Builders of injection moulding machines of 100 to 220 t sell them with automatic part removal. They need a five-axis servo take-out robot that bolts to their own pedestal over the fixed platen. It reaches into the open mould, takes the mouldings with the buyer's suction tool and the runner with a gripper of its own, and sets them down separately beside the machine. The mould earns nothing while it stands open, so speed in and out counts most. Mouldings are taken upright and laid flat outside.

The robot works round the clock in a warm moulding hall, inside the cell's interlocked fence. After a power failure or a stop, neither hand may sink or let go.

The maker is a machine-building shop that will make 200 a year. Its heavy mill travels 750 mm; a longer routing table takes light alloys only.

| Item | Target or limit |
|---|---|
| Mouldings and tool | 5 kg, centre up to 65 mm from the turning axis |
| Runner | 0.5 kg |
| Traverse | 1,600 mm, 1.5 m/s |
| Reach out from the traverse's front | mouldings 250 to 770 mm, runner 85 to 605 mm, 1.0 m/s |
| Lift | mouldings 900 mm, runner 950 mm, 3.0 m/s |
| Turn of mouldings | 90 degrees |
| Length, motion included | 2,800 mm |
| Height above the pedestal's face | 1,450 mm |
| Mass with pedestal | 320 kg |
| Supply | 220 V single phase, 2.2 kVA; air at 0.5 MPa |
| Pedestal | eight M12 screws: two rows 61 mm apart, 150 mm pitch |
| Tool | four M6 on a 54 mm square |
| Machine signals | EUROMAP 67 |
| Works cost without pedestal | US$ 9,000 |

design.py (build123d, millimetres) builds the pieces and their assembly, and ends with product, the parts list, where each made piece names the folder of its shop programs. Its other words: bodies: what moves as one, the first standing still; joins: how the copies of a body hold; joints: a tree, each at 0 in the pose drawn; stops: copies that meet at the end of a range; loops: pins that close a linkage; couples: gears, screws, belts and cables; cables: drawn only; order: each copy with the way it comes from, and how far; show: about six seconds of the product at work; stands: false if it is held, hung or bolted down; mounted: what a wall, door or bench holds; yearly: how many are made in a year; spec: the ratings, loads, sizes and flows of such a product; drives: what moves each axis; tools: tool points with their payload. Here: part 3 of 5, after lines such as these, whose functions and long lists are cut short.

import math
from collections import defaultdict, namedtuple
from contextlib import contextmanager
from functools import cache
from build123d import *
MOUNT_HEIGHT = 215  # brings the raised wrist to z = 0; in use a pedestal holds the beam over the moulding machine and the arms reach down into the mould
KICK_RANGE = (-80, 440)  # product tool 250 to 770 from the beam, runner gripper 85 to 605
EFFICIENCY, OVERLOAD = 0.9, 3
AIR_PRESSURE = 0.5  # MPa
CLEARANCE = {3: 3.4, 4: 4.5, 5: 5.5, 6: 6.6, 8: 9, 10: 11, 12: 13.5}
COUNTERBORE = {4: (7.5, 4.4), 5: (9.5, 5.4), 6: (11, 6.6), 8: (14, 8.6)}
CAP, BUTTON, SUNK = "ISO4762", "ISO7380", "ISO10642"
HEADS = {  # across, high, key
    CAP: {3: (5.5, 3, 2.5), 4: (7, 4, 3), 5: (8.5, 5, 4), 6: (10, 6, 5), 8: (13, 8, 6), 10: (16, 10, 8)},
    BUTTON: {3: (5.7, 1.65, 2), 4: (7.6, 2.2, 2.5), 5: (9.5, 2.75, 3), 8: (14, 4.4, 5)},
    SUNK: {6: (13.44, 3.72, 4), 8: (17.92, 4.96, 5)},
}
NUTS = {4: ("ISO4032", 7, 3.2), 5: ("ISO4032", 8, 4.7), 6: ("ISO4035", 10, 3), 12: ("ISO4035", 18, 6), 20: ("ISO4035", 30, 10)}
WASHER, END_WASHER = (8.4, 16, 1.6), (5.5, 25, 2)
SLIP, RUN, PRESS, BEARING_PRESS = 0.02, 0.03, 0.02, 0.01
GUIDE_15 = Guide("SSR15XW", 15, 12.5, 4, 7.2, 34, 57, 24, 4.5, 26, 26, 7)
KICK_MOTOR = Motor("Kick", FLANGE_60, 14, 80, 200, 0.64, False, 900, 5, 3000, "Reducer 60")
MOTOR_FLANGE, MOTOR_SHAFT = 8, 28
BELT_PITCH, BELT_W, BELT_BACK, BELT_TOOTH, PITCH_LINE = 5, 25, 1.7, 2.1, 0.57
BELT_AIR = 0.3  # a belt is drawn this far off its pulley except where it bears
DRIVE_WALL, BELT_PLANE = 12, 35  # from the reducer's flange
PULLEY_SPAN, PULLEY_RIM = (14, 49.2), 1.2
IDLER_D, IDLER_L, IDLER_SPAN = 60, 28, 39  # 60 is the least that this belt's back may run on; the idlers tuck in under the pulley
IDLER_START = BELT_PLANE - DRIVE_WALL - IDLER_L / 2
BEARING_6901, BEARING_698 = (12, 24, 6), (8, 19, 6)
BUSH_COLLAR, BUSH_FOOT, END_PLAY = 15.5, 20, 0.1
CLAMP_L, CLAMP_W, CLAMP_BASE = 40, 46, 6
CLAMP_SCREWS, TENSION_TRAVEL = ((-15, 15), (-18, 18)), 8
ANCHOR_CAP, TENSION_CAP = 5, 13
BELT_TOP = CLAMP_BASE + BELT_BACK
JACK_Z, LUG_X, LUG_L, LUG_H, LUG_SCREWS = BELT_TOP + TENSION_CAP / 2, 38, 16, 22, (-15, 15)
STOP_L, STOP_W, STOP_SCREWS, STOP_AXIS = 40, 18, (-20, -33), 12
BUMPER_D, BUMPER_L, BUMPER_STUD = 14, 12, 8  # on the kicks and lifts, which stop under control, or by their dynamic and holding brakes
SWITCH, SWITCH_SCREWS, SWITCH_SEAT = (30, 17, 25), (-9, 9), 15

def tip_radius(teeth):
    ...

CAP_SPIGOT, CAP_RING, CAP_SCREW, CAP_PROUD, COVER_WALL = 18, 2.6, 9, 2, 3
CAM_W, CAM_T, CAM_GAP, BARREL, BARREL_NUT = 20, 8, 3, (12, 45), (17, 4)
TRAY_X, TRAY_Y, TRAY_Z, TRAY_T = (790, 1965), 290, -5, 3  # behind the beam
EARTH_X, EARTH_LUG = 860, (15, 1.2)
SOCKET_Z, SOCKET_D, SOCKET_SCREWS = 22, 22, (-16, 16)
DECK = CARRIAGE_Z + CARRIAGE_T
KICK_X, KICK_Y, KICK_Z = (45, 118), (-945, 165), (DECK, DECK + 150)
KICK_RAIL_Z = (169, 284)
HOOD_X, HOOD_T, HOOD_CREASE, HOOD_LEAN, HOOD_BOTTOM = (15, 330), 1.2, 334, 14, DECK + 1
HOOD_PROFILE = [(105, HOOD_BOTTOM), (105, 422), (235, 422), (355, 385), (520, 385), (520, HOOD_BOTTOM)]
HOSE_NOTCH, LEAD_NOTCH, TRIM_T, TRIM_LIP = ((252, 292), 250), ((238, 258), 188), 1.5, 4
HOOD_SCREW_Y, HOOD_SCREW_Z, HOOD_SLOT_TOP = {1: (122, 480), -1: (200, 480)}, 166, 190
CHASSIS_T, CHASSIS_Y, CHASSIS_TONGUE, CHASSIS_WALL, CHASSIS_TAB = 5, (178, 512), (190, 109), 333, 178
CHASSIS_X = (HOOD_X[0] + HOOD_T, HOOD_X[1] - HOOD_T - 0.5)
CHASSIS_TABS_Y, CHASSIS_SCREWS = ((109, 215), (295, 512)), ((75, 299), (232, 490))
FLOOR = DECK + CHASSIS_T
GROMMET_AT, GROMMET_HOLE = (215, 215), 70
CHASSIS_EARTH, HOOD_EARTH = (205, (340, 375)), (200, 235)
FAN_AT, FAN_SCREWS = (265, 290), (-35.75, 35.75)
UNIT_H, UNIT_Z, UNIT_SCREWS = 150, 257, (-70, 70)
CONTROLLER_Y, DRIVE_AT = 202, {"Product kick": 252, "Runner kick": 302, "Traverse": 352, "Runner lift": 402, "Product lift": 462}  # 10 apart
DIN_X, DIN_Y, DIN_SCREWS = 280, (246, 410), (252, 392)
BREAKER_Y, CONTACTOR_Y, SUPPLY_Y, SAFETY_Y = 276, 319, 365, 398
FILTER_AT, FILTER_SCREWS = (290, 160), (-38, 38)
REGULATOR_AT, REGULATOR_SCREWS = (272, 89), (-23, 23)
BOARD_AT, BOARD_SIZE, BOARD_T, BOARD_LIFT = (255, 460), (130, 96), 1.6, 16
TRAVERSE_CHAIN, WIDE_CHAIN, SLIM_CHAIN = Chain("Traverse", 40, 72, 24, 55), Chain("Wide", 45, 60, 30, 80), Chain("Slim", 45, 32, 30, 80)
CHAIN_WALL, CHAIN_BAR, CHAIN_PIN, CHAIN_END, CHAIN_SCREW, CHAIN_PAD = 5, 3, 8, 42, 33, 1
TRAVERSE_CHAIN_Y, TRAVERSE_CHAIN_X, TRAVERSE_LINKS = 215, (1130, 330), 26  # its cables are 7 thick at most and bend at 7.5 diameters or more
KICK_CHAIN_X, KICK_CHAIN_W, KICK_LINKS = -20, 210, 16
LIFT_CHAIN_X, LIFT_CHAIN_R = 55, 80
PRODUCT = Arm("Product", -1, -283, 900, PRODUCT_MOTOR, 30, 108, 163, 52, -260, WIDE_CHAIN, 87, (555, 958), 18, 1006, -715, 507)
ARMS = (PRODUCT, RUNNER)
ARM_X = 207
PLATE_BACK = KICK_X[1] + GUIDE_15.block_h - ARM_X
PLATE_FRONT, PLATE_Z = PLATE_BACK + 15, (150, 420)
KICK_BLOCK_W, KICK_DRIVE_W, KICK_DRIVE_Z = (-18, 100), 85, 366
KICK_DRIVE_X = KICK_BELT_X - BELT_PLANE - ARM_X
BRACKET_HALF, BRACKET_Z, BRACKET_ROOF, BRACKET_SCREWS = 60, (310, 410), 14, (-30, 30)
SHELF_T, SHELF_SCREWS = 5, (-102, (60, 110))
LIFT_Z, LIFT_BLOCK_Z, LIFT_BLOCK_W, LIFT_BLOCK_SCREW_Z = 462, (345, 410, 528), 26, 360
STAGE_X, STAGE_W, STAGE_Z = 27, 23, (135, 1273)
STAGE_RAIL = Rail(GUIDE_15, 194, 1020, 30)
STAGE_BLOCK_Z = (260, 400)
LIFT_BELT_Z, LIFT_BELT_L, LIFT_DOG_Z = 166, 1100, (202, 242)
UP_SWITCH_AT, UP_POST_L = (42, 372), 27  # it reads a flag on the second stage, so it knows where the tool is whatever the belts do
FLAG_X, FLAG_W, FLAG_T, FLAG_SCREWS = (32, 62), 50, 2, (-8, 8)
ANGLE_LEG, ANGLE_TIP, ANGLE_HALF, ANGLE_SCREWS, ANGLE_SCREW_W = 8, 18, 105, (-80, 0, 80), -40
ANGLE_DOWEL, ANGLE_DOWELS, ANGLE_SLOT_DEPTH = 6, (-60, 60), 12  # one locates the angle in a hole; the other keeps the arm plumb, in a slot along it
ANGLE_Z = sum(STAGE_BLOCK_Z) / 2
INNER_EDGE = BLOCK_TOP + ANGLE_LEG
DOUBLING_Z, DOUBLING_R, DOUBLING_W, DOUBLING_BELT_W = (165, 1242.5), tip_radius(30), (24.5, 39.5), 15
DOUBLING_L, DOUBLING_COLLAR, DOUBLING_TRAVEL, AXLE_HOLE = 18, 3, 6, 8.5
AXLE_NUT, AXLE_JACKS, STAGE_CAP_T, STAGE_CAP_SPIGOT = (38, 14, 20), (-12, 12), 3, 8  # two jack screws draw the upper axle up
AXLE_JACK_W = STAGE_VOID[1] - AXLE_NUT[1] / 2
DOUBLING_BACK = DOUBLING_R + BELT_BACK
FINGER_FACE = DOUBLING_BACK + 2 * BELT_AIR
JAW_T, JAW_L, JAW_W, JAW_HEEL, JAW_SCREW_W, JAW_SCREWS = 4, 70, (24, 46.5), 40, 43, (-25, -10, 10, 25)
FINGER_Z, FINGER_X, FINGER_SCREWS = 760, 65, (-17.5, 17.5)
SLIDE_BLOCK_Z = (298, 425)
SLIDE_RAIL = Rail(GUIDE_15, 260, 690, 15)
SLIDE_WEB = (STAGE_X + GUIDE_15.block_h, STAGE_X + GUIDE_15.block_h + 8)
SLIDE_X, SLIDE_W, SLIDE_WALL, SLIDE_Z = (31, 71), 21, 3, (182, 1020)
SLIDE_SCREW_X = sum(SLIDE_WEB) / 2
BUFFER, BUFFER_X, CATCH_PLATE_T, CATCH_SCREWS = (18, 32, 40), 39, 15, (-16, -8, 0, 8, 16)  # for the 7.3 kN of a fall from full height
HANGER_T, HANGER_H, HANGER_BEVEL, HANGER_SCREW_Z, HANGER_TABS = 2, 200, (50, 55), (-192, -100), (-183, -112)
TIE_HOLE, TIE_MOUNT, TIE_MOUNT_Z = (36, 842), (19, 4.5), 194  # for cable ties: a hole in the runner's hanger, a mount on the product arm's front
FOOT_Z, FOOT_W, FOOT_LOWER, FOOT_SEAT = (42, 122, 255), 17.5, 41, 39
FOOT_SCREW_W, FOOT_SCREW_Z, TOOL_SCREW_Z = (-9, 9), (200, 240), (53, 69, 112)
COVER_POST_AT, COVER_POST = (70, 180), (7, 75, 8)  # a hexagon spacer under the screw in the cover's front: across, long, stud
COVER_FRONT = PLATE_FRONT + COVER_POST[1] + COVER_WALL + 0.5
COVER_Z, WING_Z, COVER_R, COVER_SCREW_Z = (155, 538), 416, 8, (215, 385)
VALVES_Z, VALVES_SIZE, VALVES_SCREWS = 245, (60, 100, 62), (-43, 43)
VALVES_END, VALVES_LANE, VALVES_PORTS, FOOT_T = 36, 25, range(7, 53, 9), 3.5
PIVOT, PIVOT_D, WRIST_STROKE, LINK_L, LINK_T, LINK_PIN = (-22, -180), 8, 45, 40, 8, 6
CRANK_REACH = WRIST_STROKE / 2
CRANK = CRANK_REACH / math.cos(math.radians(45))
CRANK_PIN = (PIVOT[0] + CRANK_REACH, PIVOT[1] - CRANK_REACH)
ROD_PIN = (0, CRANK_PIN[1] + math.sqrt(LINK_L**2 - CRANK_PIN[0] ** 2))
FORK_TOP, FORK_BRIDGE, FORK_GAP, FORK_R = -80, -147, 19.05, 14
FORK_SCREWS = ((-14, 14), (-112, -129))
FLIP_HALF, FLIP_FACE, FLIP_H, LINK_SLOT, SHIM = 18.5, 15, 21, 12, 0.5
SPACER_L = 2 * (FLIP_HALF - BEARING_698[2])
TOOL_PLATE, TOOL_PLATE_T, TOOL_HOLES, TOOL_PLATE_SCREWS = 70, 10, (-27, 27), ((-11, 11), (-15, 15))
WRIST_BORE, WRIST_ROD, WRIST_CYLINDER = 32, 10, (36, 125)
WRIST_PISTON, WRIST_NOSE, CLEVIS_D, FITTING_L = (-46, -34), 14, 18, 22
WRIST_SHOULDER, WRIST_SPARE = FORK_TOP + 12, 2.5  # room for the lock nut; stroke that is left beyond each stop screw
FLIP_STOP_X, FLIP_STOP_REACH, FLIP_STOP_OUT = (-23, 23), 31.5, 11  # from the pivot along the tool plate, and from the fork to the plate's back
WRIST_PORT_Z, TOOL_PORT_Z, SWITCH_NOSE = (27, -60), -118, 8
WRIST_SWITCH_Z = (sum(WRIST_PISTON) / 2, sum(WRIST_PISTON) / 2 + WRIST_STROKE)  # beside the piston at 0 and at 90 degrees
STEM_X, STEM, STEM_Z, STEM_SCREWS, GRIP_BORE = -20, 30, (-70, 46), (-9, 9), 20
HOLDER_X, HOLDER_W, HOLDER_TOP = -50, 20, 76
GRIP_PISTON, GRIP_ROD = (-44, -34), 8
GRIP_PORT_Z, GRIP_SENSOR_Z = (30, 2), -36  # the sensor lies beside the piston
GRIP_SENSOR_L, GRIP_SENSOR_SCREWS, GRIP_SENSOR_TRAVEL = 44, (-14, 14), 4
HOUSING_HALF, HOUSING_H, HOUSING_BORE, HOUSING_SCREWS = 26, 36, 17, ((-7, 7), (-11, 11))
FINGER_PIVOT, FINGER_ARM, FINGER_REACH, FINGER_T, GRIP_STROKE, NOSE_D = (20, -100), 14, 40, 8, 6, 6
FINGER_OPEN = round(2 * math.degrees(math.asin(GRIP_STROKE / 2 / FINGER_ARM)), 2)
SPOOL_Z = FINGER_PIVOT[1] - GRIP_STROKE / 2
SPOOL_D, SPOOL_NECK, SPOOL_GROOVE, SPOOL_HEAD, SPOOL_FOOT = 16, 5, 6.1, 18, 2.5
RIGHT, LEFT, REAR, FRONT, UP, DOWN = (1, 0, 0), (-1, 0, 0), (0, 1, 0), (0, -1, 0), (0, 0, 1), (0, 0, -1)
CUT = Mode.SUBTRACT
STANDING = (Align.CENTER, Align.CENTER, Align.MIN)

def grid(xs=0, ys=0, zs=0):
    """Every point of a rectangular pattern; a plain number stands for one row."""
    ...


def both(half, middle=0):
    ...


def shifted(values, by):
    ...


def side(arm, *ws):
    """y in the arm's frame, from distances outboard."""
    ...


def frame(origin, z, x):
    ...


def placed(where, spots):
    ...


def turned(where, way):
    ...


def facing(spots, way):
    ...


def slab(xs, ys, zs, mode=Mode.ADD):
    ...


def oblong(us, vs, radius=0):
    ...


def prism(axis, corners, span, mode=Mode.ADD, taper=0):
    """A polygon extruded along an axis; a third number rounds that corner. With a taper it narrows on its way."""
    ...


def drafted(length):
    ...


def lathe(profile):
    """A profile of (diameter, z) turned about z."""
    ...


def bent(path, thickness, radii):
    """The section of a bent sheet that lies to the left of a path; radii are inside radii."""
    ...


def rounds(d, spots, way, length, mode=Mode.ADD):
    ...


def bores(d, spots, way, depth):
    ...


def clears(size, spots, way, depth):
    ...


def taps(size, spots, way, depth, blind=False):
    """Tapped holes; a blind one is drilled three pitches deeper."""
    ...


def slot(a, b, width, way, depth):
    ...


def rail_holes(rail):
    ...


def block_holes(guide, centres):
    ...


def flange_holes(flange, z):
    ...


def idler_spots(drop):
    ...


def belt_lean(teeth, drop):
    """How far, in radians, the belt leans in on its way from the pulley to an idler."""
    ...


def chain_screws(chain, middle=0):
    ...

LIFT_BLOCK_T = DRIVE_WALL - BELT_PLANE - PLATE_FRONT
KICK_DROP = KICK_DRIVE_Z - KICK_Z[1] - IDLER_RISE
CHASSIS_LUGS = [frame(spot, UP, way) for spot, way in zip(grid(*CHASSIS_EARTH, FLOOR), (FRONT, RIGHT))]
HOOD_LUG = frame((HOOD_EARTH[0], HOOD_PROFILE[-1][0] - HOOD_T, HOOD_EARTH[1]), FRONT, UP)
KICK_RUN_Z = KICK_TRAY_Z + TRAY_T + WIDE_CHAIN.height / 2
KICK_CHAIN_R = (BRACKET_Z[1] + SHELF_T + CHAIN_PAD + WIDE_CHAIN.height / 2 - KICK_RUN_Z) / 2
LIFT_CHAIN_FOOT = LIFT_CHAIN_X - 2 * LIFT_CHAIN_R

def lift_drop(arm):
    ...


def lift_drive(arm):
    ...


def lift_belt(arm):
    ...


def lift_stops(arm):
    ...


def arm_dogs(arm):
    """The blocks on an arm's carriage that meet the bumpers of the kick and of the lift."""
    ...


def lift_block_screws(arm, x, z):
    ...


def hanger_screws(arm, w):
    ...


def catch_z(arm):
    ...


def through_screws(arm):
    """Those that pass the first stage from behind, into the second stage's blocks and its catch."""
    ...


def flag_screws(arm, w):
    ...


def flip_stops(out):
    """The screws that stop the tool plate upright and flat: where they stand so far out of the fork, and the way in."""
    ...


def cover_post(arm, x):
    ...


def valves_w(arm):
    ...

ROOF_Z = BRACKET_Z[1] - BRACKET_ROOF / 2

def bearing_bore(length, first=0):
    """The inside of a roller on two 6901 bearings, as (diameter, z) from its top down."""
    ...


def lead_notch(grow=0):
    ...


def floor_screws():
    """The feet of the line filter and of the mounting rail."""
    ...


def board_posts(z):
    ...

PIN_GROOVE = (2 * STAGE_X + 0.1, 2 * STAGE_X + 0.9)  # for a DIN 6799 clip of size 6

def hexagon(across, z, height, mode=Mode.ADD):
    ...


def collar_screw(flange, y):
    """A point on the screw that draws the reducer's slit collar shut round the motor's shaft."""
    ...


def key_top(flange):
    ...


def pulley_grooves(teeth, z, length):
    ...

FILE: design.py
@cache
def make_doubling_pulley():
    rim, tread, edge = 2 * DOUBLING_BACK, 2 * DOUBLING_R, (DOUBLING_L - DOUBLING_BELT_W - 1) / 2
    with BuildPart() as pulley:
        lathe([(rim, 0), (rim, edge), (tread, edge), (tread, DOUBLING_L - edge), (rim, DOUBLING_L - edge), (rim, DOUBLING_L), *bearing_bore(DOUBLING_L, DOUBLING_COLLAR - 0.5)])
        pulley_grooves(30, edge, DOUBLING_L - 2 * edge)
    return pulley.part


@cache
def make_drive_pulley(teeth, flange):
    (start, end), tip = PULLEY_SPAN, tip_radius(teeth)
    first = 2 * BELT_PLANE - end
    with BuildPart() as pulley:
        rounds(2 * tip, grid(zs=first), UP, end - first)
        pulley_grooves(teeth, first, end - first)
        rounds(2 * tip + 5, grid(zs=(first, end - PULLEY_RIM)), UP, PULLEY_RIM)
        rounds(flange.shaft + 12, grid(zs=start), UP, first - start)
        bores(flange.shaft, grid(zs=start), UP, end - start)
        slab((0, key_top(flange) + 0.3), both(flange.key / 2 + 0.01), PULLEY_SPAN, CUT)
    return pulley.part


@cache
def make_belt(length):
    """An open belt as it lies along its beam, teeth toward the beam."""
    root, tip = CLAMP_BASE, CLAMP_BASE - BELT_TOOTH
    teeth = [(x + BELT_PITCH / 2 + dx, z) for x in range(0, CLAMP_L + BELT_PITCH, BELT_PITCH) for dx, z in ((-1.45, root), (-0.9, tip), (0.9, tip), (1.45, root))]
    end = [(0, BELT_TOP), (0, root), *teeth[:-2]]  # between the clamps the teeth are one band
    with BuildPart() as belt:
        prism("Y", end + [(length - x, z) for x, z in end[::-1]], both(BELT_W / 2))
    return belt.part

@cache
def make_belt_loop(teeth, drop):
    """The bight of the same belt that travels with a drive: under one idler, over the pulley and under the other."""
    tip, roll, band, lean = tip_radius(teeth), IDLER_D / 2, BELT_BACK - BELT_AIR, belt_lean(teeth, drop)
    out, idler = Vector(math.cos(lean), -math.sin(lean)), Vector(IDLER_SPAN, -drop)
    with BuildPart() as bight:
        with BuildSketch(Plane.XY.offset(BELT_PLANE)):
            with BuildLine():
                for back in (0, band):
                    leaves, meets = out * (tip + BELT_AIR + back), idler - out * (roll + band - back)
                    ThreePointArc((-leaves.X, leaves.Y), (0, tip + back), leaves)
                    for hand in (-1, 1):
                        Line((hand * leaves.X, leaves.Y), (hand * meets.X, meets.Y))
                        RadiusArc((hand * meets.X, meets.Y), (hand * idler.X, idler.Y - roll - band + back), -hand * (roll + band - back))
                for x in both(IDLER_SPAN):
                    Line((x, idler.Y - roll), (x, idler.Y - roll - band))
            make_face()
        extrude(amount=BELT_W / 2, both=True)
        slab(both(2 * IDLER_D), (idler.Y - IDLER_D, idler.Y - roll + BELT_AIR), both(BELT_W / 2, BELT_PLANE), CUT)
    return bight.part


@cache
def make_doubling_belt():
    # An open length whose ends meet in the second stage's jaw, seven teeth each; it is drawn closed and without its teeth
    length, inner = DOUBLING_Z[1] - DOUBLING_Z[0] + 2 * BELT_AIR, 2 * (DOUBLING_R + BELT_AIR)
    with BuildPart() as belt:
        with BuildSketch():
            SlotCenterToCenter(length, inner + 2 * BELT_BACK)
            SlotCenterToCenter(length, inner, mode=CUT)
        extrude(amount=DOUBLING_BELT_W / 2, both=True)
    return belt.part


# ================================================================ bought: cable chains
def chain_cheeks(chain, x, reach, outer):
    """Two round-ended side plates about the pin at x: the outer pair has the holes, the inner pair the studs."""
    edge, plate = chain.width / 2, CHAIN_WALL / 2 - 0.2
    near = edge - plate if outer else edge - CHAIN_WALL
    for span in ((near, near + plate), (-near - plate, -near)):
        rounds(chain.height, grid(x, span[0]), REAR, plate)
        slab((x, x + reach), span, both(chain.height / 2))
    if outer:
        bores(CHAIN_PIN + 0.2, grid(x, -edge), REAR, chain.width)
    else:
        rounds(CHAIN_PIN, grid(x, (-edge, near)), REAR, CHAIN_WALL)


def chain_frame(chain, span, top):
    slab(span, both(chain.width / 2), both(chain.height / 2))
    slab(span, both(chain.width / 2 - CHAIN_WALL), (CHAIN_BAR - chain.height / 2, chain.height / 2 - top), CUT)


@cache
def make_chain_link(chain):
    clear = chain.height / 2 + 0.5
    with BuildPart() as link:
        chain_frame(chain, (clear, chain.pitch - clear), CHAIN_BAR)
        chain_cheeks(chain, 0, clear, False)
        chain_cheeks(chain, chain.pitch, -clear, True)
    return link.part


@cache
def make_chain_end(chain, way):
    """way is -1 for the fixed end and 1 for the moving end, which stands on a pad."""
    clear = way * (chain.height / 2 + 0.5)
    with BuildPart() as end:
        chain_frame(chain, (clear, way * CHAIN_END), 0)
        chain_cheeks(chain, 0, clear, way < 0)
        if way > 0:
            slab((clear, CHAIN_END), both(chain.width / 2), shifted((-CHAIN_PAD, 0), -chain.height / 2))
        seats = grid(way * CHAIN_SCREW, chain_screws(chain), CHAIN_BAR - chain.height / 2)
        rounds(2 * CHAIN_WALL + 1, seats, UP, CHAIN_BAR)
        with BuildSketch(Plane.XY.offset(seats[0].Z)), Locations(*grid(way * CHAIN_SCREW, chain_screws(chain))):
            RegularPolygon(NUTS[4][1] / 2 + 0.15, 6, major_radius=False)  # holds a nut, or a cap screw's head
        extrude(amount=CHAIN_BAR, mode=CUT)
        clears(4, seats, DOWN, CHAIN_BAR + CHAIN_PAD)
    return end.part


# ================================================================ bought: air
def wrist_ports():
    return grid(WRIST_CYLINDER[0] / 2, 0, WRIST_PORT_Z)


@cache
def make_wrist_cylinder():
    outer, length = WRIST_CYLINDER
    with BuildPart() as barrel:
        top, room = WRIST_SHOULDER + length, (WRIST_PISTON[0] - WRIST_SPARE, WRIST_PISTON[1] + WRIST_STROKE + WRIST_SPARE)
        lathe([(0, FORK_TOP - WRIST_NOSE), (20, FORK_TOP - WRIST_NOSE), (20, WRIST_SHOULDER), (outer, WRIST_SHOULDER), (outer, top - 1), (outer - 2, top), (0, top)])
        bores(WRIST_BORE, grid(zs=room[0]), UP, room[1] - room[0])
        bores(WRIST_ROD + 0.06, grid(zs=room[0]), DOWN, length)
        taps(5, wrist_ports(), LEFT, 5)
        bores(3, wrist_ports(), LEFT, 9)
        for z, way in zip(WRIST_PORT_Z, (DOWN, UP)):
            bores(2.5, grid(outer / 2 - 7.5, 0, z), way, 16)
    return barrel.part


@cache
def make_wrist_piston():
    (low, high), pin, head = WRIST_PISTON, ROD_PIN[1], WRIST_BORE - 0.06
    with BuildPart() as piston:
        lathe([(0, pin - 7), (CLEVIS_D, pin - 7), (CLEVIS_D, pin + 18), (WRIST_ROD, pin + 21), (WRIST_ROD, low), (head, low), (head, high), (0, high)])
        slab(both(LINK_T / 2 + 0.1), both(CLEVIS_D), (pin - 7, pin + 8), CUT)
        bores(LINK_PIN - PRESS, grid(-CLEVIS_D / 2, 0, pin), RIGHT, CLEVIS_D)
    return piston.part


def grip_ports():
    return grid(STEM / 2, 0, GRIP_PORT_Z)


@cache
def make_grip_cylinder():
    bottom, top = STEM_Z
    with BuildPart() as stem:
        prism("Z", oblong(both(STEM / 2), both(STEM / 2), 2), STEM_Z)
        bores(GRIP_BORE, grid(zs=GRIP_PISTON[0]), UP, GRIP_PISTON[1] - GRIP_PISTON[0] + GRIP_STROKE)
        bores(GRIP_ROD + 0.06, grid(zs=bottom), UP, GRIP_PISTON[0] - bottom)
        taps(5, grid(STEM_SCREWS, 0, top), DOWN, 12)
        taps(4, grid(*HOUSING_SCREWS, bottom), UP, 11)
        taps(3, grid(STEM / 2, 0, shifted(GRIP_SENSOR_SCREWS, GRIP_SENSOR_Z)), LEFT, 7)
        taps(5, grip_ports(), LEFT, 5)
        upper, lower = grip_ports()
        bores(3, [upper], LEFT, STEM / 2 + 2)
        bores(2.5, grid(zs=upper.Z), DOWN, upper.Z - GRIP_PISTON[1])
        bores(3, [lower], LEFT, 8)  # the lower port's air goes down a corner of the body, to the rod's side
        bores(2.5, grid(8.5, 0, lower.Z), REAR, 11.5)
        bores(2, grid(8.5, 10, lower.Z), DOWN, lower.Z - GRIP_PISTON[0] + 1)
        bores(2.5, grid(9.5, 11, GRIP_PISTON[0] - 0.5), (-1, -1, 0), 8)
    return stem.part


SPOOL_TOP = SPOOL_Z + SPOOL_GROOVE / 2 + SPOOL_HEAD


@cache
def make_grip_piston():
    (low, high), head = GRIP_PISTON, GRIP_BORE - 0.06
    with BuildPart() as piston:
        lathe([(0, SPOOL_TOP - 6), (6, SPOOL_TOP - 6), (6, SPOOL_TOP), (GRIP_ROD, SPOOL_TOP), (GRIP_ROD, low), (head, low), (head, high), (0, high)])
    return piston.part


@cache
def make_fitting():
    """A push-in fitting for 6 mm tube with an exhaust throttle."""
    with BuildPart() as fitting:
        lathe([(2.5, -4), (5, -4), (5, 0), (8, 0), (8, 8), (10, 8), (10, FITTING_L - 4), (8, FITTING_L - 3), (8, FITTING_L - 1.5), (10, FITTING_L - 1.5), (10, FITTING_L), (6, FITTING_L), (6, 10), (2.5, 10)])
        rounds(6, grid(0, 4, 14), REAR, 10)
    return fitting.part


@cache
def make_tool_port():
    with BuildPart() as port:
        prism("Z", oblong(both(SWITCH[0] / 2), both(SWITCH[1] / 2), 2), (0, SWITCH_SEAT))
        rounds(10, grid(0, -FITTING_L, SWITCH_SEAT / 2), REAR, 2 * FITTING_L)
        bores(6, grid(0, -FITTING_L, SWITCH_SEAT / 2), REAR, 2 * FITTING_L)
        clears(3, grid(SWITCH_SCREWS), UP, SWITCH_SEAT)
    return port.part


@cache
def make_valves():
    wide, long, high = VALVES_SIZE
    with BuildPart() as valves:
        prism("Z", oblong(both(long / 2), both(wide / 2), 3), (0, FOOT_T))
        slab(both(VALVES_END), both(wide / 2), (0, high - 4))
        for y in (-20, 0, 20):
            prism("Z", oblong(both(VALVES_END - 4), both(9, y), 2), (high - 4, high))
        rounds(8, grid(VALVES_END, both(VALVES_LANE), VALVES_PORTS), RIGHT, 4)
        clears(4, grid(VALVES_SCREWS), UP, FOOT_T)
    return valves.part


@cache
def make_regulator():
    with BuildPart() as regulator:
        prism("Z", oblong(both(29), both(15), 3), (0, FOOT_T))
        lathe([(0, 0), (28, 0), (32, 10), (32, 65), (0, 65)])
        prism("Z", oblong(both(17), both(17), 4), (65, 95))
        rounds(26, grid(zs=95), UP, 25)
        clears(4, grid(REGULATOR_SCREWS), UP, FOOT_T)
    return regulator.part


@cache
def make_air_inlet():
    with BuildPart() as union:
        lathe([(6, -16), (12, -16), (12, 6), (14, 6), (14, 20), (6, 20)])
        hexagon(17, 0, 6)
        bores(6, grid(), UP, 6)
    return union.part


# ================================================================ bought: switches and control gear
@cache
def make_switch():
    long, wide, high = SWITCH
    with BuildPart() as switch:
        prism("Z", oblong(both(long / 2), both(wide / 2), 2), (0, high))
        clears(3, grid(SWITCH_SCREWS), UP, high)
        bores(6, grid(SWITCH_SCREWS, 0, SWITCH_SEAT), UP, high)
    return switch.part


@cache
def make_wrist_switch():
    with BuildPart() as switch:
        add(make_switch())
        rounds(SWITCH_NOSE, grid(), DOWN, STAGE_X - WRIST_CYLINDER[0] / 2 - 0.5)  # reaches through the tube to the barrel
    return switch.part


@cache
def make_grip_sensor():
    """Slots let it be set to the thickness of the sprue."""
    with BuildPart() as sensor:
        prism("Z", oblong(both(GRIP_SENSOR_L / 2), both(SWITCH[1] / 2), 2), (0, SWITCH[2]))
        for x in GRIP_SENSOR_SCREWS:
            slot(*grid(both(GRIP_SENSOR_TRAVEL / 2, x)), CLEARANCE[3], UP, SWITCH[2])
            slot(*grid(both(GRIP_SENSOR_TRAVEL / 2, x), 0, SWITCH_SEAT), 6, UP, SWITCH[2])
    return sensor.part


@cache
def make_zone_switch():
    d, length = BARREL
    with BuildPart() as switch:
        lathe([(0, 0), (d - 1, 0), (d, 0.5), (d, length - 8), (d - 2, length - 8), (d - 2, length), (0, length)])
    return switch.part


@cache
def make_socket():
    with BuildPart() as socket:
        prism("Z", oblong(both(21), both(14), 6), (0, FOOT_T))
        lathe([(0, -20), (SOCKET_D, -20), (SOCKET_D, 0), (24, 0), (24, 18), (20, 18), (20, 6), (0, 6)])
        slab(both(1.5), (8, 11), (6, 18))  # key
        clears(3, grid(SOCKET_SCREWS), UP, FOOT_T)
    return socket.part


@cache
def make_control_unit(unit):
    with BuildPart() as case:
        prism("Z", oblong(both(UNIT_H / 2), both(unit.width / 2), 2), (0, FOOT_T))
        slab(both(UNIT_H / 2 - 12), both(unit.width / 2), (0, unit.depth - 6))
        for x in (-40, 0, 40):
            slab(both(14, x), both(7), (unit.depth - 6, unit.depth))
        clears(4, grid(UNIT_SCREWS), UP, FOOT_T)
    return case.part


@cache
def make_floor_unit(screws, wide, high):
    with BuildPart() as case:
        prism("Z", oblong(both(screws[1] + 6), both(wide / 2), 2), (0, FOOT_T))
        prism("X", oblong(both(wide / 2), (0, high), 2), both(screws[1] - 8))
        clears(4, grid(screws), UP, FOOT_T)
    return case.part


DIN_H, DIN_W = 7.5, 35  # EN 60715


@cache
def make_mounting_rail():
    with BuildPart() as rail:
        prism("Y", bent([(-DIN_W / 2, DIN_H - 1), (-13.5, DIN_H - 1), (-13.5, 0), (13.5, 0), (13.5, DIN_H - 1), (DIN_W / 2, DIN_H - 1)], 1, (0, 0, 0, 0)), DIN_Y)
        clears(4, grid(0, DIN_SCREWS), UP, 1)
    return rail.part


@cache
def make_rail_unit(wide, high):
    with BuildPart() as case:
        prism("Y", [(-40, 3), (40, 3), (40, high - 22), (22, high - 22), (22, high), (-22, high), (-22, high - 22), (-40, high - 22)], both(wide / 2))
        slab(both(DIN_W / 2 - 0.8), both(wide / 2), (0, DIN_H), CUT)
        slab(both(DIN_W / 2 + 0.05), both(wide / 2), (DIN_H - 1.05, DIN_H), CUT)
    return case.part


@cache
def make_fan():
    with BuildPart() as fan:
        prism("Z", oblong(both(40), both(40), 4), (0, 25))
        bores(76, grid(), UP, 25)
        rounds(32, grid(), UP, 25)
        for angle in (0, 60, 120):
            add(Rot(0, 0, angle) * Box(78, 5, 20, align=STANDING, mode=Mode.PRIVATE))
        taps(4, grid(FAN_SCREWS, FAN_SCREWS), UP, 25)
    return fan.part


@cache
def make_grommet():
    # Its bristles close round the cables and are left out
    lip, bore = GROMMET_HOLE + 6, GROMMET_HOLE - 6
    with BuildPart() as grommet:
        lathe([(bore, -2), (lip, -2), (lip, 0), (GROMMET_HOLE, 0), (GROMMET_HOLE, CHASSIS_T), (lip, CHASSIS_T), (lip, CHASSIS_T + 2), (bore, CHASSIS_T + 2)])
    return grommet.part


@cache
def make_edge_trim():
    """A self-gripping channel, bent round the notch that the traverse motor's leads pass."""
    inner, outer = HOOD_X[1] - HOOD_T, HOOD_X[1]
    with BuildPart() as trim:
        for span in ((inner - TRIM_T, inner), (outer, outer + TRIM_T)):
            prism("X", lead_notch(TRIM_LIP), span)
        prism("X", lead_notch(), (inner, outer))
        prism("X", lead_notch(-TRIM_T), (inner - TRIM_T, outer + TRIM_T), CUT)
    return trim.part


# ================================================================ putting it together
places, bodies, screw_kinds = defaultdict(list), defaultdict(list), {}
order, joins, joints, stops, couples, loops, drives, cables, runs = ([] for _ in range(9))
frames, carriers, benches = [Pos(0, 0, MOUNT_HEIGHT)], ["beam"], [order]
HOME = Location()


def point(spot):
    return [round(v, 4) + 0.0 for v in (frames[-1] * Pos(spot)).position]


def heading(way):
    return [round(v, 5) + 0.0 for v in turned(frames[-1], way)]


def opposite(way):
    return tuple(-v for v in way)


@contextmanager
def within(where=HOME, body=None):
    """What follows is placed in this frame and belongs to this body."""
    frames.append(frames[-1] * where)
    carriers.append(body or carriers[-1])
    yield
    frames.pop()
    carriers.pop()


@contextmanager
def bench(name, way, travel):
    """What follows is built aside and then fitted as one."""
    benches.append([])
    yield
    order.append({"group": name, "steps": benches.pop()})
    step(["@" + name], way, travel)


def step(names, way, travel):
    benches[-1].append({"put": names, "from": heading(way), "travel": travel})
    return names


def copy(kind, where=HOME, body=None):
    places[kind].append(frames[-1] * where)
    bodies[body or carriers[-1]].append(f"{kind}-{len(places[kind])}")
    return f"{kind}-{len(places[kind])}"


def put(kind, where=HOME, way=UP, travel=100, body=None):
    return step([copy(kind, where, body)], way, travel)[0]


def put_all(kind, wheres, way=UP, travel=100, body=None):
    return step([copy(kind, where, body) for where in wheres], way, travel)


def thread_in(kind, where=HOME, body=None):
    benches[-1].append({"put": [copy(kind, where, body)], "in_place": "threaded"})
    return benches[-1][-1]["put"][0]


def screws(standard, d, length, spots, way, travel=0):
    """Screws that clamp metal go in with medium threadlocker; those of earth lugs and plastic covers go in dry."""
    size = f"M{d}x{length}"
    kind = {CAP: "Cap", BUTTON: "Button", SUNK: "Countersunk"}[standard] + f" screw {size}"
    screw_kinds[kind] = {"bought": f"{standard} {size}", "finish": "blackened steel" if standard in (CAP, SUNK) else "zinc steel"}
    return put_all(kind, facing(spots, opposite(way)), opposite(way), travel or length + 2)


def join(how, host, *others):
    joins.extend([other, host, how] for other in others)


def joint(name, kind, at, axis, span=None, moves=None, on=None, **more):
    joints.append({"name": name, "type": kind, "on": on or carriers[-1], "moves": moves or name, "at": point(at), "axis": heading(axis), **({"range": list(span)} if span else {}), **more})


# ---------------------------------------------------------------- units that every axis has
def fit_rails(kind, rail, wheres, screw):
    put_all(kind, wheres, turned(wheres[0], UP))
    seats = grid(shifted(rail_holes(rail), -rail.start), 0, rail.guide.seat)
    screws(CAP, rail.guide.screw, screw, [spot for where in wheres for spot in placed(where, seats)], turned(wheres[0], DOWN))


def fit_stop(where, bumper=True):
    with within(where):
        put("Stop block", travel=30)
        screws(CAP, 5, 20, grid(STOP_SCREWS, 0, STOP_W - COUNTERBORE[5][1]), DOWN)
        if bumper:
            put("Bumper", frame((0, 0, STOP_AXIS), RIGHT, UP), RIGHT, BUMPER_STUD + 1)


def fit_switch(where, kind, holes=SWITCH_SCREWS, screw=20):
    with within(where):
        put(kind, travel=30)
        screws(CAP, 3, screw, grid(holes, 0, SWITCH_SEAT), DOWN)


def fit_belt(kind, where, length):
    """An open belt, anchored at its far end; at its start a jack screw draws the clamp back, and two screws lock it."""
    lug = CLAMP_L / 2 - LUG_X
    with within(where):
        put("Tension base", Pos(CLAMP_L / 2, 0), travel=30)
        put("Anchor base", Pos(length - CLAMP_L / 2, 0), travel=30)
        thread_in(kind)
        for cap, x, thick in (("Tension cap", CLAMP_L / 2, TENSION_CAP), ("Anchor cap", length - CLAMP_L / 2, ANCHOR_CAP)):
            put(cap, Pos(x, 0, BELT_TOP), travel=30)
            screws(CAP, 5, 20, grid(shifted(CLAMP_SCREWS[0], x), CLAMP_SCREWS[1], BELT_TOP + thick), DOWN)
        put("Tension lug", Pos(lug, 0), travel=30)
        screws(CAP, 5, 25, grid(lug, LUG_SCREWS, LUG_H - COUNTERBORE[5][1]), DOWN)
        put("Lock nut M6", frame((lug + LUG_L / 2, 0, JACK_Z), RIGHT, REAR), travel=30)
        screws(CAP, 6, 40, grid(lug - LUG_L / 2, 0, JACK_Z), RIGHT)
        screws(CAP, 5, 30, grid(CLAMP_L / 2, CLAMP_SCREWS[1], BELT_TOP + TENSION_CAP), DOWN)


def fit_bearing(kind, where, way, housing, turns):
    rings = step([copy(f"{kind} inner ring", where), copy(f"{kind} outer ring", where, turns)], way, 30)
    join("press", housing, rings[1])


def fit_roller(name, kind, bush_kind, start, length, collar, screw):
    """A roller on two bearings, on a bush that a screw holds to the wall at z = 0."""
    top = start + length + END_PLAY
    put(bush_kind)
    with bench(name, UP, 60):
        roller = put(kind, Pos(0, 0, start), body=name)
        fit_bearing("Bearing 6901", Pos(0, 0, collar), DOWN, roller, name)
        fit_bearing("Bearing 6901", Pos(0, 0, start + length - BEARING_6901[2]), UP, roller, name)
    put("Washer M8", Pos(0, 0, top), travel=20)
    screws(BUTTON, 8, screw, grid(zs=top + WASHER[2]), DOWN)
    joint(name, "hinge", (0, 0, start + length / 2), UP)
    return roller


def fit_drive(slide, motor, teeth, drop, belt, turn=0):
    """Motor, reducer, pulley and two idlers on the wall of a bracket."""
    flange, shaft, rotor = motor.flange, f"{slide} pulley", f"{slide} rotor"
    gears = [copy(f"{motor.reducer} {part}", body=body) for part, body in (("housing", None), ("input", rotor), ("output", shaft))]
    step(gears, DOWN, 70)
    screws(CAP, flange.reducer_screw, 25, flange_holes(flange, DRIVE_WALL), DOWN)
    with within(body=shaft):
        pulley = put(f"Pulley {teeth}T bore {flange.shaft}", travel=50)
        put("Shaft end washer", Pos(0, 0, PULLEY_SPAN[1]), travel=20)
        screws(BUTTON, 5, 12, grid(zs=PULLEY_SPAN[1] + END_WASHER[2]), DOWN)
    with within(Pos(0, 0, -flange.reducer_l) * Rot(0, 0, turn)):
        servo = step([copy(f"{motor.name} motor"), copy(f"{motor.name} rotor", body=rotor)], DOWN, 40)
        screws(CAP, flange.motor_screw, 20, flange_holes(flange, -MOTOR_FLANGE), UP)
    with within(body=rotor):
        screws(CAP, 4, 12, collar_screw(flange, 4), FRONT, flange.side / 2 + 10)
    join("clamp", gears[1], servo[1])
    joint(shaft, "hinge", (0, 0, 0), UP)
    joint(rotor, "hinge", (0, 0, -flange.reducer_l), UP)
    for n, spot in enumerate(idler_spots(drop), 1):
        with within(Pos(spot)):
            idler = fit_roller(f"{slide} idler {n}", "Idler", "Idler bush", IDLER_START, IDLER_L, IDLER_START, 50)
        couples.append({"follows": f"{slide} idler {n}", "drive": slide, "friction": True, "between": [idler, belt]})
    # The belt along the beam and its bight round the pulley are one belt, drawn as two copies because the bight travels
    bight = thread_in(f"{motor.name} belt bight")
    if carriers[-1] == slide:
        couples.append({"follows": shaft, "drive": slide, "friction": True, "between": [pulley, bight]})
    else:
        couples.append({"follows": shaft, "drive": slide, "cable": True, "ratio": round(heading(RIGHT)[2] * 360 / (teeth * BELT_PITCH), 3)})
        r, roll, lean = tip_radius(teeth) + BELT_BACK / 2, (IDLER_D + BELT_BACK) / 2, belt_lean(teeth, drop)
        wrap = [n / 3 * (math.pi / 2 + lean) for n in range(4)]
        cord = [(slide, -100, -drop - roll, RIGHT), *[(None, roll * math.sin(a) - IDLER_SPAN, -roll * math.cos(a) - drop, (math.cos(a), math.sin(a), 0)) for a in wrap],
                *[(None, -r * math.sin(a), r * math.cos(a), (math.cos(a), math.sin(a), 0)) for a in wrap[:0:-1]], (shaft, 0, r, RIGHT)]
        cord += [(body, -x, y, (way[0], -way[1], 0)) for body, x, y, way in cord[-2::-1]]
        cables.append({"d": 0.8, "finish": "steel", "through": [[body or carriers[-1], point((x, y, BELT_PLANE)), heading(way)] for body, x, y, way in cord]})
    couples.append({"follows": rotor, "drive": shaft, "ratio": motor.ratio, "unit": True, "between": gears[1:]})
    lead = teeth * BELT_PITCH / motor.ratio  # mm for a turn of the motor
    force = 1000 * motor.torque * EFFICIENCY * math.tau / lead
    drives.append({"joint": slide, "by": servo, "rated": round(force), "peak": round(OVERLOAD * force), "speed": motor.rpm / 60 * lead, "brake": motor.brake})


# ---------------------------------------------------------------- cable chains
# A chain leaves its fixed end along x and bends toward z; reach is the x of its moving end, and grows with the slide at its rate.
Run = namedtuple("Run", "slide chain radius links where reach rate")


@cache
def chain_pins(pitch, radius, links, reach):
    """x, z and the heading in degrees of each link's first pin."""

    def along(s, straight):
        angle = min(max((s - straight) / radius, 0), math.pi)
        return (min(s, straight) + radius * math.sin(angle) - max(s - straight - math.pi * radius, 0), radius * (1 - math.cos(angle)))

    straight = (links * pitch - math.pi * radius + reach) / 2
    for _ in range(10):
        s, pins = 0, [(0, 0)]
        for _ in range(links):
            for _ in range(7):
                s += pitch - math.dist(along(s, straight), pins[-1])
            pins.append(along(s, straight))
        straight -= (pins[-1][0] - reach) / 2
    return [(*a, math.degrees(math.atan2(round(b[1] - a[1], 6) + 0.0, b[0] - a[0]))) for a, b in zip(pins, pins[1:])]


def chain_links(run, travel=0):
    return chain_pins(run.chain.pitch, run.radius, run.links, run.reach + run.rate * travel)


def chain_bends(run, travel=0):
    angles = [angle for *_, angle in chain_links(run, travel)]
    return [b - a for a, b in zip([0] + angles, angles)]


def link_name(run, n):
    return f"{run.slide} link {n + 1}"


def moving_end(run):
    return run.where * Pos(run.reach, 0, 2 * run.radius) * Rot(0, 180, 0)


def fit_chain_end(chain, way, where, screw, sheet=0):
    """It is screwed down from inside; on thin sheet the screws come through the sheet into two nuts."""
    seats = grid(way * CHAIN_SCREW, chain_screws(chain), CHAIN_BAR - chain.height / 2)
    with within(where):
        put(f"{chain.name} chain {'fixed' if way < 0 else 'moving'} end", travel=60)
        if sheet:
            put_all("Nut M4", [Pos(seat) for seat in seats], travel=40)
            screws(BUTTON, 4, screw, [seat - (0, 0, CHAIN_BAR + sheet) for seat in seats], UP)
        else:
            screws(CAP, 4, screw, seats, DOWN)


def lay_chain(run, carried_by):
    most = 2 * math.degrees(math.asin(run.chain.pitch / 2 / run.chain.radius))
    with within(run.where):
        for n, ((x, z, angle), bend) in enumerate(zip(chain_links(run), chain_bends(run))):
            thread_in(f"{run.chain.name} chain link", Pos(x, 0, z) * Rot(0, -angle, 0), link_name(run, n))
            joint(link_name(run, n), "hinge", (x, 0, z), FRONT, (round(-bend, 3), round(most - bend, 3)), on=n and link_name(run, n - 1), limp=True)
        loops.append({"between": [link_name(run, run.links - 1), carried_by], "at": point((run.reach, 0, 2 * run.radius)), "axis": heading(FRONT)})
    runs.append(run)


OVER = Rot(180, 0, 0)
TRAVERSE_RUN = Run("traverse", TRAVERSE_CHAIN, TRAVERSE_CHAIN.radius, TRAVERSE_LINKS, Pos(TRAVERSE_CHAIN_X[0], TRAVERSE_CHAIN_Y, TRAY_Z + TRAY_T + TRAVERSE_CHAIN.height / 2),
                   TRAVERSE_CHAIN_X[1] - TRAVERSE_CHAIN_X[0], 1)


def kick_run(arm):
    where = frame((KICK_CHAIN_X, arm.kick_chain_y, KICK_RUN_Z), UP, (0, arm.out, 0))
    return Run(part_of(arm, "kick"), WIDE_CHAIN, KICK_CHAIN_R, KICK_LINKS, where, arm.out * (arm.y - arm.kick_chain_y) + KICK_CHAIN_W, -arm.out)


def lift_run(arm):
    where = frame((LIFT_CHAIN_FOOT, arm.out * arm.chain_w, arm.chain_z[0]), RIGHT, UP)
    return Run(part_of(arm, "lift"), arm.chain, LIFT_CHAIN_R, arm.links, where, arm.chain_z[1] - arm.chain_z[0], -2)


def part_of(arm, part):
    return f"{arm.name.lower()} {part}"


def arm_frame(arm):
    return Pos(ARM_X, arm.y)


# ---------------------------------------------------------------- tools
def fit_wrist():
    """The cylinder is turned until its ports face the tube's holes, and locked by its nut. Two pairs of stop screws set 0 and 90 degrees; the piston keeps stroke to spare."""
    pivot, pin = Pos(0, *PIVOT), Vector(0, *ROD_PIN)
    fork = put("Wrist fork")
    for angle, (seats, way), (heads, _) in zip((0, 90), flip_stops(0), flip_stops(FLIP_STOP_OUT - HEADS[CAP][4][1])):
        put_all("Nut M4", [frame(seat, opposite(way), Vector(way).cross(Vector(RIGHT))) for seat in seats], opposite(way), 20)
        stops.append({"joint": "wrist", "at": angle, "between": ["Tool plate-1", screws(CAP, 4, 16, heads, way)[0]]})
    with bench("wrist cylinder", UP, 140):
        cylinder = step([copy("Wrist cylinder"), copy("Wrist piston", body="wrist piston")], UP, 50)
        put("Lock nut M20", Pos(0, 0, FORK_TOP), DOWN, 110)
        with bench("wrist link", DOWN, 30), within(frame(pin, RIGHT, Vector(0, *CRANK_PIN) - pin), "wrist link"):
            join("press", put("Wrist link"), *put_all("Link bush", facing(grid((0, LINK_L), 0, -LINK_T / 2), UP), travel=20))
        join("press", cylinder[1], put("Clevis pin", frame(pin - (8, 0, 0), RIGHT, UP), LEFT, 30, "wrist piston"))
    with bench("flip block", FRONT, 90):
        block = put("Flip block", pivot, body="wrist")
        for way in (LEFT, RIGHT):
            fit_bearing("Bearing 698", pivot * frame(Vector(way) * FLIP_HALF, opposite(way), UP), way, block, "wrist")
            if way == LEFT:
                put("Bearing spacer", pivot * frame((-SPACER_L / 2, 0, 0), RIGHT, UP), RIGHT, 40)
            put("Shim", pivot * frame(Vector(way) * FLIP_HALF, way, UP), way, 20)
    with within(pivot * frame((-STAGE_X, 0, 0), RIGHT, UP)):
        join("snap", put("Pivot pin", way=DOWN, travel=65), put("Clip", Pos(0, 0, PIN_GROOVE[0] + 0.05), LEFT, 20))
    with within(pivot, "wrist"):
        join("press", block, put("Crank pin", frame((-18, CRANK_REACH, -CRANK_REACH), RIGHT, UP), LEFT, 50))
        with within(frame((0, -FLIP_FACE, 0), FRONT, RIGHT)):
            put("Tool plate", travel=30)
            screws(CAP, 5, 12, grid(*TOOL_PLATE_SCREWS, TOOL_PLATE_T - COUNTERBORE[5][1]), DOWN)
    put("Wrist tube", travel=200)
    screws(BUTTON, 4, 10, grid(FORK_SCREWS[0], -STAGE_W, FORK_SCREWS[1]), REAR)
    put_all("Air fitting", [frame(port, RIGHT, DOWN) for port in wrist_ports()], RIGHT, 30)
    for z in WRIST_SWITCH_Z:
        fit_switch(frame((STAGE_X, 0, z), RIGHT, REAR), "Wrist switch")
    fit_switch(frame((STAGE_X, 0, TOOL_PORT_Z), RIGHT, REAR), "Vacuum port")
    joint("wrist", "hinge", (0, *PIVOT), RIGHT, (0, 90))
    joint("wrist piston", "slide", pin, UP, (0, WRIST_STROKE))
    joint("wrist link", "hinge", pin, RIGHT, (0, 14), on="wrist piston")
    loops.append({"between": ["wrist link", "wrist"], "at": point((0, *CRANK_PIN)), "axis": heading(RIGHT)})
    pull = AIR_PRESSURE * math.pi / 4 * (WRIST_BORE**2 - WRIST_ROD**2) / 1000
    drives.append({"joint": "wrist", "by": cylinder, "rated": round(pull * CRANK_REACH, 1), "peak": round(pull * CRANK, 1), "speed": 180})


def fit_gripper():
    (x, z), bottom = FINGER_PIVOT, STEM_Z[0] - HOUSING_H
    put("Gripper holder")
    with within(Pos(STEM_X, 0)):
        cylinder = step([copy("Gripper cylinder"), copy("Gripper piston", body="grip")], DOWN, 30)
        screws(CAP, 5, 35, grid(STEM_SCREWS, 0, HOLDER_TOP - COUNTERBORE[5][1]), DOWN)
        put("Gripper spool", Pos(0, 0, SPOOL_Z), DOWN, 20, "grip")
        housing = put("Jaw housing", way=DOWN, travel=50)
        screws(CAP, 4, 45, grid(*HOUSING_SCREWS, bottom), UP)
        joint("grip", "slide", (0, 0, SPOOL_Z), UP, (0, GRIP_STROKE))
        for hand, name in ((-1, "left finger"), (1, "right finger")):
            put("Gripper finger", frame((hand * x, 0, z), (0, -hand, 0), (hand, 0, 0)) * Rot(0, 0, FINGER_OPEN), (hand, 0, 0), 40, name)
            joint(name, "hinge", (hand * x, 0, z), (0, hand, 0), (0, FINGER_OPEN))
            nose = hand * (x - FINGER_ARM * math.cos(math.radians(FINGER_OPEN / 2)))
            loops.append({"between": ["grip", name], "type": "slot", "at": point((nose, 0, SPOOL_Z)), "axis": heading(REAR), "along": heading(RIGHT)})
        join("press", housing, *put_all("Finger pin", facing(grid(both(x), -STEM / 2, z), REAR), FRONT, 40))
        put_all("Air fitting", [frame(port, RIGHT, DOWN) for port in grip_ports()], RIGHT, 30)
        fit_switch(frame((STEM / 2, 0, GRIP_SENSOR_Z), RIGHT, UP), "Grip sensor", GRIP_SENSOR_SCREWS)
    pull = round(AIR_PRESSURE * math.pi / 4 * (GRIP_BORE**2 - GRIP_ROD**2))
    drives.append({"joint": "grip", "by": cylinder, "rated": pull, "peak": pull, "speed": 30})


# ---------------------------------------------------------------- arms
def handed(arm):
    """Turns a piece that both arms share from the product arm's side to this arm's."""
    return Rot(90 + 90 * arm.out, 0, 0)

def fit_first_stage(arm):
    inboard, carriage = (0, -arm.out, 0), part_of(arm, "kick")
    put(f"{arm.name} first stage")
    fit_rails("Stage rail", STAGE_RAIL, [frame((0, -arm.out * STAGE_W, STAGE_RAIL.start), inboard, UP)], 14)
    for z in STAGE_BLOCK_Z[::-1]:
        put("Guide block 15", frame((0, -arm.out * STAGE_W, z), inboard, UP), DOWN, z, carriage)
    put_all("Slide block", [frame((SLIDE_WEB[0], 0, z), LEFT, (0, 0, -arm.out)) for z in SLIDE_BLOCK_Z], RIGHT, 30)
    put("Catch block", frame((STAGE_X, 0, catch_z(arm)), RIGHT, UP), RIGHT, 30)
    screws(CAP, 4, 60, through_screws(arm), RIGHT)
    for where in lift_stops(arm):
        fit_stop(where)
    put("Axle nut", Pos(0, 0, DOUBLING_Z[0]) * handed(arm), DOWN, 50)
    with bench(part_of(arm, "tensioner"), UP, 50):
        put("Axle nut", Pos(0, 0, DOUBLING_Z[1]) * handed(arm))
        with within(frame((0, 0, STAGE_Z[1]), UP, (-arm.out, 0, 0))):
            put("Stage cap", travel=30)
            screws(CAP, 5, 35, grid(AXLE_JACKS, AXLE_JACK_W, STAGE_CAP_T - COUNTERBORE[5][1]), DOWN)
    fit_belt("Lift belt", lift_belt(arm), LIFT_BELT_L)
    pulleys, names = [], [part_of(arm, f"{end} pulley") for end in ("lower", "upper")]
    for name, z in zip(names, DOUBLING_Z):
        with within(frame((0, -arm.out * STAGE_W, z), inboard, UP)):
            pulleys.append(fit_roller(name, "Doubling pulley", "Doubling bush", 0.5, DOUBLING_L, DOUBLING_COLLAR, 40))
    belt = thread_in("Doubling belt", frame((BELT_AIR, -arm.out * sum(DOUBLING_W) / 2, sum(DOUBLING_Z) / 2), inboard, UP))
    couples.append({"follows": names[0], "drive": part_of(arm, "lift"), "friction": True, "between": [pulleys[0], belt]})
    couples.append({"follows": names[1], "drive": names[0], "belt": belt, "between": pulleys[::-1]})


def fit_second_stage(arm):
    stage = put(f"{arm.name} second stage")
    if arm is PRODUCT:
        join("glue", stage, put("Tie mount", frame((SLIDE_X[1], 0, TIE_MOUNT_Z), RIGHT, UP), RIGHT, 20))
    fit_rails("Slide rail", SLIDE_RAIL, [frame((SLIDE_WEB[0], 0, SLIDE_RAIL.start), LEFT, UP)], 14)
    put("Stage foot", way=LEFT, travel=40)
    screws(CAP, 5, 20, grid(FOOT_SEAT, FOOT_SCREW_W, FOOT_SCREW_Z), RIGHT)
    with bench(part_of(arm, "tool"), LEFT, 120):
        fit_wrist() if arm is PRODUCT else fit_gripper()
    screws(CAP, 5, *((20, grid(FOOT_LOWER, FOOT_SCREW_W, TOOL_SCREW_Z)) if arm is PRODUCT else (25, grid(FOOT_LOWER, FOOT_SCREW_W, TOOL_SCREW_Z[:2]))), LEFT)
    put(f"{arm.name} hanger", way=(0, arm.out, 0), travel=30)
    screws(BUTTON, 4, 10, hanger_screws(arm, SLIDE_W + HANGER_T), (0, -arm.out, 0))
    fit_chain_end(arm.chain, 1, moving_end(lift_run(arm)), 10, CHAIN_PAD + HANGER_T)
    put("Arm flag", Pos(0, 0, UP_SWITCH_AT[1]) * handed(arm), (0, arm.out, 0), 30)
    screws(BUTTON, 4, 10, flag_screws(arm, SLIDE_W + FLAG_T), (0, -arm.out, 0))


def fit_catch(arm):
    """Should the doubling belt fail, this buffer lands on the catch block just past the end of the stroke."""
    with within(Pos(0, 0, SLIDE_Z[1])):
        with bench(part_of(arm, "catch"), UP, 60):
            put("Catch plate")
            put("Buffer", Pos(BUFFER_X, 0), DOWN, 30)
            screws(CAP, 6, 25, grid(BUFFER_X, 0, CATCH_PLATE_T), DOWN)
        screws(CAP, 4, 25, grid(SLIDE_SCREW_X, CATCH_SCREWS, CATCH_PLATE_T), DOWN)


def fit_arm(arm):
    outboard, inboard = (0, arm.out, 0), (0, -arm.out, 0)
    kick, lift, slide = (part_of(arm, part) for part in ("kick", "lift", "slide"))
    hand, seat = handed(arm), {size: depth for size, (_, depth) in COUNTERBORE.items()}
    plate = put(f"{arm.name} carriage")
    join("press", plate, *put_all("Angle dowel", facing(grid(PLATE_FRONT - 10, arm.out * ANGLE_SCREW_W, shifted(ANGLE_DOWELS, ANGLE_Z)), RIGHT), RIGHT, 30))
    put_all("Guide block 15", [frame((KICK_X[1] - ARM_X, arm.out * w, z), RIGHT, outboard) for w in KICK_BLOCK_W for z in KICK_RAIL_Z], LEFT, 30)
    screws(CAP, 4, 16, grid(PLATE_FRONT - seat[4], side(arm, *block_holes(GUIDE_15, KICK_BLOCK_W)), block_holes(GUIDE_15, KICK_RAIL_Z)), LEFT)
    put("Guide angle", Pos(0, 0, ANGLE_Z) * hand, RIGHT, 30)
    screws(CAP, 5, 20, grid(PLATE_BACK + seat[5], arm.out * ANGLE_SCREW_W, shifted(ANGLE_SCREWS, ANGLE_Z)), RIGHT)
    for where in arm_dogs(arm):
        fit_stop(where, bumper=False)

    put(f"{arm.name} lift block", way=RIGHT, travel=30)
    screws(CAP, 6, 35, lift_block_screws(arm, DRIVE_WALL - BELT_PLANE - seat[6], LIFT_BLOCK_SCREW_Z), LEFT)
    with bench(f"{kick} drive", LEFT, 30), within(frame((KICK_DRIVE_X, arm.out * KICK_DRIVE_W, KICK_DRIVE_Z), RIGHT, REAR)):
        put("Kick drive bracket")
        fit_drive(kick, KICK_MOTOR, 20, KICK_DROP, "Kick belt-1")
    screws(CAP, 6, 50, lift_block_screws(arm, DRIVE_WALL - BELT_PLANE - seat[6], ROOF_Z), LEFT)
    put("Chain shelf", Pos(0, 0, BRACKET_Z[1] + SHELF_T / 2) * hand * OVER, travel=30)
    screws(BUTTON, 5, 12, grid(SHELF_SCREWS[0], side(arm, *SHELF_SCREWS[1]), BRACKET_Z[1] + SHELF_T), DOWN)
    with within(lift_drive(arm)):
        fit_drive(lift, arm.motor, arm.teeth, lift_drop(arm), f"Lift belt-{len(places['Lift belt']) + 1}")
    put_all("Chain post", facing(grid(-BELT_PLANE, side(arm, *chain_screws(arm.chain, arm.chain_w)), arm.chain_z[0] - CHAIN_SCREW), LEFT), LEFT, 30)
    fit_chain_end(arm.chain, -1, lift_run(arm).where * OVER, 70)
    with within(frame((PLATE_FRONT + LIFT_BLOCK_T, arm.out * UP_SWITCH_AT[0], UP_SWITCH_AT[1]), RIGHT, UP)):
        put("Switch post", travel=30)
        fit_switch(Pos(0, 0, UP_POST_L), "Proximity switch", screw=50)
    with within(frame((PLATE_FRONT, arm.out * valves_w(arm), VALVES_Z), RIGHT, UP)):
        put(f"{arm.name} valves", travel=30)
        screws(CAP, 4, 12, grid(VALVES_SCREWS, 0, FOOT_T), DOWN)
    put_all("Cover post", facing(cover_post(arm, PLATE_FRONT), RIGHT), RIGHT, COVER_POST[2] + 1)

    with bench(lift, RIGHT, 120), within(body=lift):
        fit_first_stage(arm)
    screws(CAP, 4, 10, grid(block_holes(GUIDE_15, (0,)), arm.out * (seat[4] - INNER_EDGE), block_holes(GUIDE_15, STAGE_BLOCK_Z)), outboard)
    jaw = copy("Belt jaw", frame((-DOUBLING_R, 0, ANGLE_Z), LEFT, (0, 0, -arm.out)))
    benches[-1].append({"put": [jaw], "path": [heading((0, 0, 150)), heading((0, -arm.out * 50, 0))]})
    screws(CAP, 4, 45, grid(PLATE_BACK + seat[4], -arm.out * JAW_SCREW_W, shifted(JAW_SCREWS, ANGLE_Z)), RIGHT)
    with within(body=slide):
        with bench(slide, DOWN, 900):
            fit_second_stage(arm)
        fit_catch(arm)
        put("Belt finger", Pos(0, 0, FINGER_Z) * hand, inboard, 40)
        screws(CAP, 4, 35, grid(SLIDE_SCREW_X, -arm.out * JAW_W[1], shifted(FINGER_SCREWS, FINGER_Z)), outboard)
        put("Belt jaw", frame((FINGER_FACE - BELT_BACK, 0, FINGER_Z), RIGHT, (0, 0, arm.out)), inboard, 40)
        screws(CAP, 4, 45, grid(FINGER_X, -arm.out * JAW_SCREW_W, shifted(JAW_SCREWS, FINGER_Z)), LEFT)
    if arm is PRODUCT:
        put("Spacing bumper", frame(((PLATE_FRONT - DOUBLING_BACK) / 2, INNER_EDGE, ANGLE_Z), inboard, UP), inboard, 20)
    put(f"{arm.name} cover", way=outboard, travel=140)
    screws(BUTTON, 4, 10, grid((PLATE_BACK + PLATE_FRONT) / 2, arm.out * (arm.edge + COVER_WALL), COVER_SCREW_Z), inboard)
    screws(BUTTON, 4, 10, cover_post(arm, COVER_FRONT - drafted(COVER_POST_AT[0] - HEADS[BUTTON][4][0] / 2 - arm.cover_w)), LEFT)
    lay_chain(lift_run(arm), slide)

    joint(kick, "slide", (PLATE_BACK - 18, 0, KICK_RAIL_Z[1]), FRONT, KICK_RANGE, on="traverse", after={part_of(other, "kick"): KICK_RANGE[other is PRODUCT] for other in ARMS if other is not arm})
    joint(lift, "slide", (0, -arm.out * (STAGE_W + 6), ANGLE_Z), DOWN, (0, arm.stroke / 2))
    joint(slide, "slide", (SLIDE_WEB[0] - 6, 0, sum(SLIDE_BLOCK_Z) / 2), DOWN, (0, arm.stroke / 2), on=lift)
    couples.append({"follows": slide, "drive": lift, "ratio": 1, "cable": True})


# ---------------------------------------------------------------- control box
def fit_control_gear():
    with bench("chassis", UP, 220):
        chassis = put("Chassis")
        join("press", chassis, *put_all("Standoff", facing(board_posts(DECK), UP), DOWN, 20))
        join("snap", chassis, put("Grommet", Pos(*GROMMET_AT, DECK), travel=20))
    screws(CAP, 6, 16, grid(*CHASSIS_SCREWS, FLOOR), DOWN, 200)
    put("Line filter", Pos(*FILTER_AT, FLOOR) * Rot(0, 0, 90), travel=200)
    rail = put("Mounting rail", Pos(DIN_X, 0, FLOOR), travel=200)
    for spots, foot, length in zip(floor_screws(), (FOOT_T, 1), (8, 6)):
        screws(BUTTON, 4, length, [spot + (0, 0, foot) for spot in spots], DOWN, 200)
    put_all("Earth lug", CHASSIS_LUGS, travel=200)
    screws(BUTTON, 5, 8, grid(*CHASSIS_EARTH, FLOOR + EARTH_LUG[1]), DOWN, 200)
    put("Interface board", Pos(*BOARD_AT, DECK + BOARD_LIFT), travel=200)
    screws(BUTTON, 3, 6, board_posts(DECK + BOARD_LIFT + BOARD_T), DOWN, 200)
    for kind, y in (("Controller", CONTROLLER_Y), *((DRIVE_KINDS[axis], y) for axis, y in DRIVE_AT.items())):
        with within(frame((CHASSIS_X[0] + CHASSIS_T, y, UNIT_Z), RIGHT, UP)):
            put(kind, way=RIGHT, travel=180)
            screws(BUTTON, 4, 8, grid(UNIT_SCREWS, 0, FOOT_T), DOWN, 320)
    join("snap", rail, *[put(kind, Pos(DIN_X, y, FLOOR), travel=200) for kind, y in (("Breaker", BREAKER_Y), ("Contactor", CONTACTOR_Y), ("Power supply", SUPPLY_Y), ("Safety relay", SAFETY_Y))])


def fit_hood():
    rear = HOOD_PROFILE[-1][0]
    with bench("hood", UP, 320):
        roof, left, right = put("Hood roof"), put("Hood left", way=LEFT), put("Hood right", way=RIGHT)
        join("weld", roof, left, right, put("Hood nose", way=FRONT))
        join("clamp", right, put("Edge trim", way=DOWN, travel=50))
        with within(HOOD_LUG):
            screws(BUTTON, 5, 10, grid(zs=-HOOD_T), UP)
            put("Earth lug", travel=15)
            put("Nut M5", Pos(0, 0, EARTH_LUG[1]), travel=15)
        put("Fan", frame((FAN_AT[0], rear - HOOD_T, FAN_AT[1]), FRONT, RIGHT), DOWN, 220)
        screws(BUTTON, 4, 10, grid(shifted(FAN_SCREWS, FAN_AT[0]), rear, shifted(FAN_SCREWS, FAN_AT[1])), FRONT)
    for hand, x in zip((-1, 1), HOOD_X):
        screws(BUTTON, 4, 6, grid(x, HOOD_SCREW_Y[hand], HOOD_SCREW_Z), (-hand, 0, 0))


DRIVE_KINDS = {"Product kick": "Servo drive 200 W", "Runner kick": "Servo drive 200 W", "Traverse": "Servo drive 400 W", "Runner lift": "Servo drive 400 W", "Product lift": "Servo drive 750 W"}
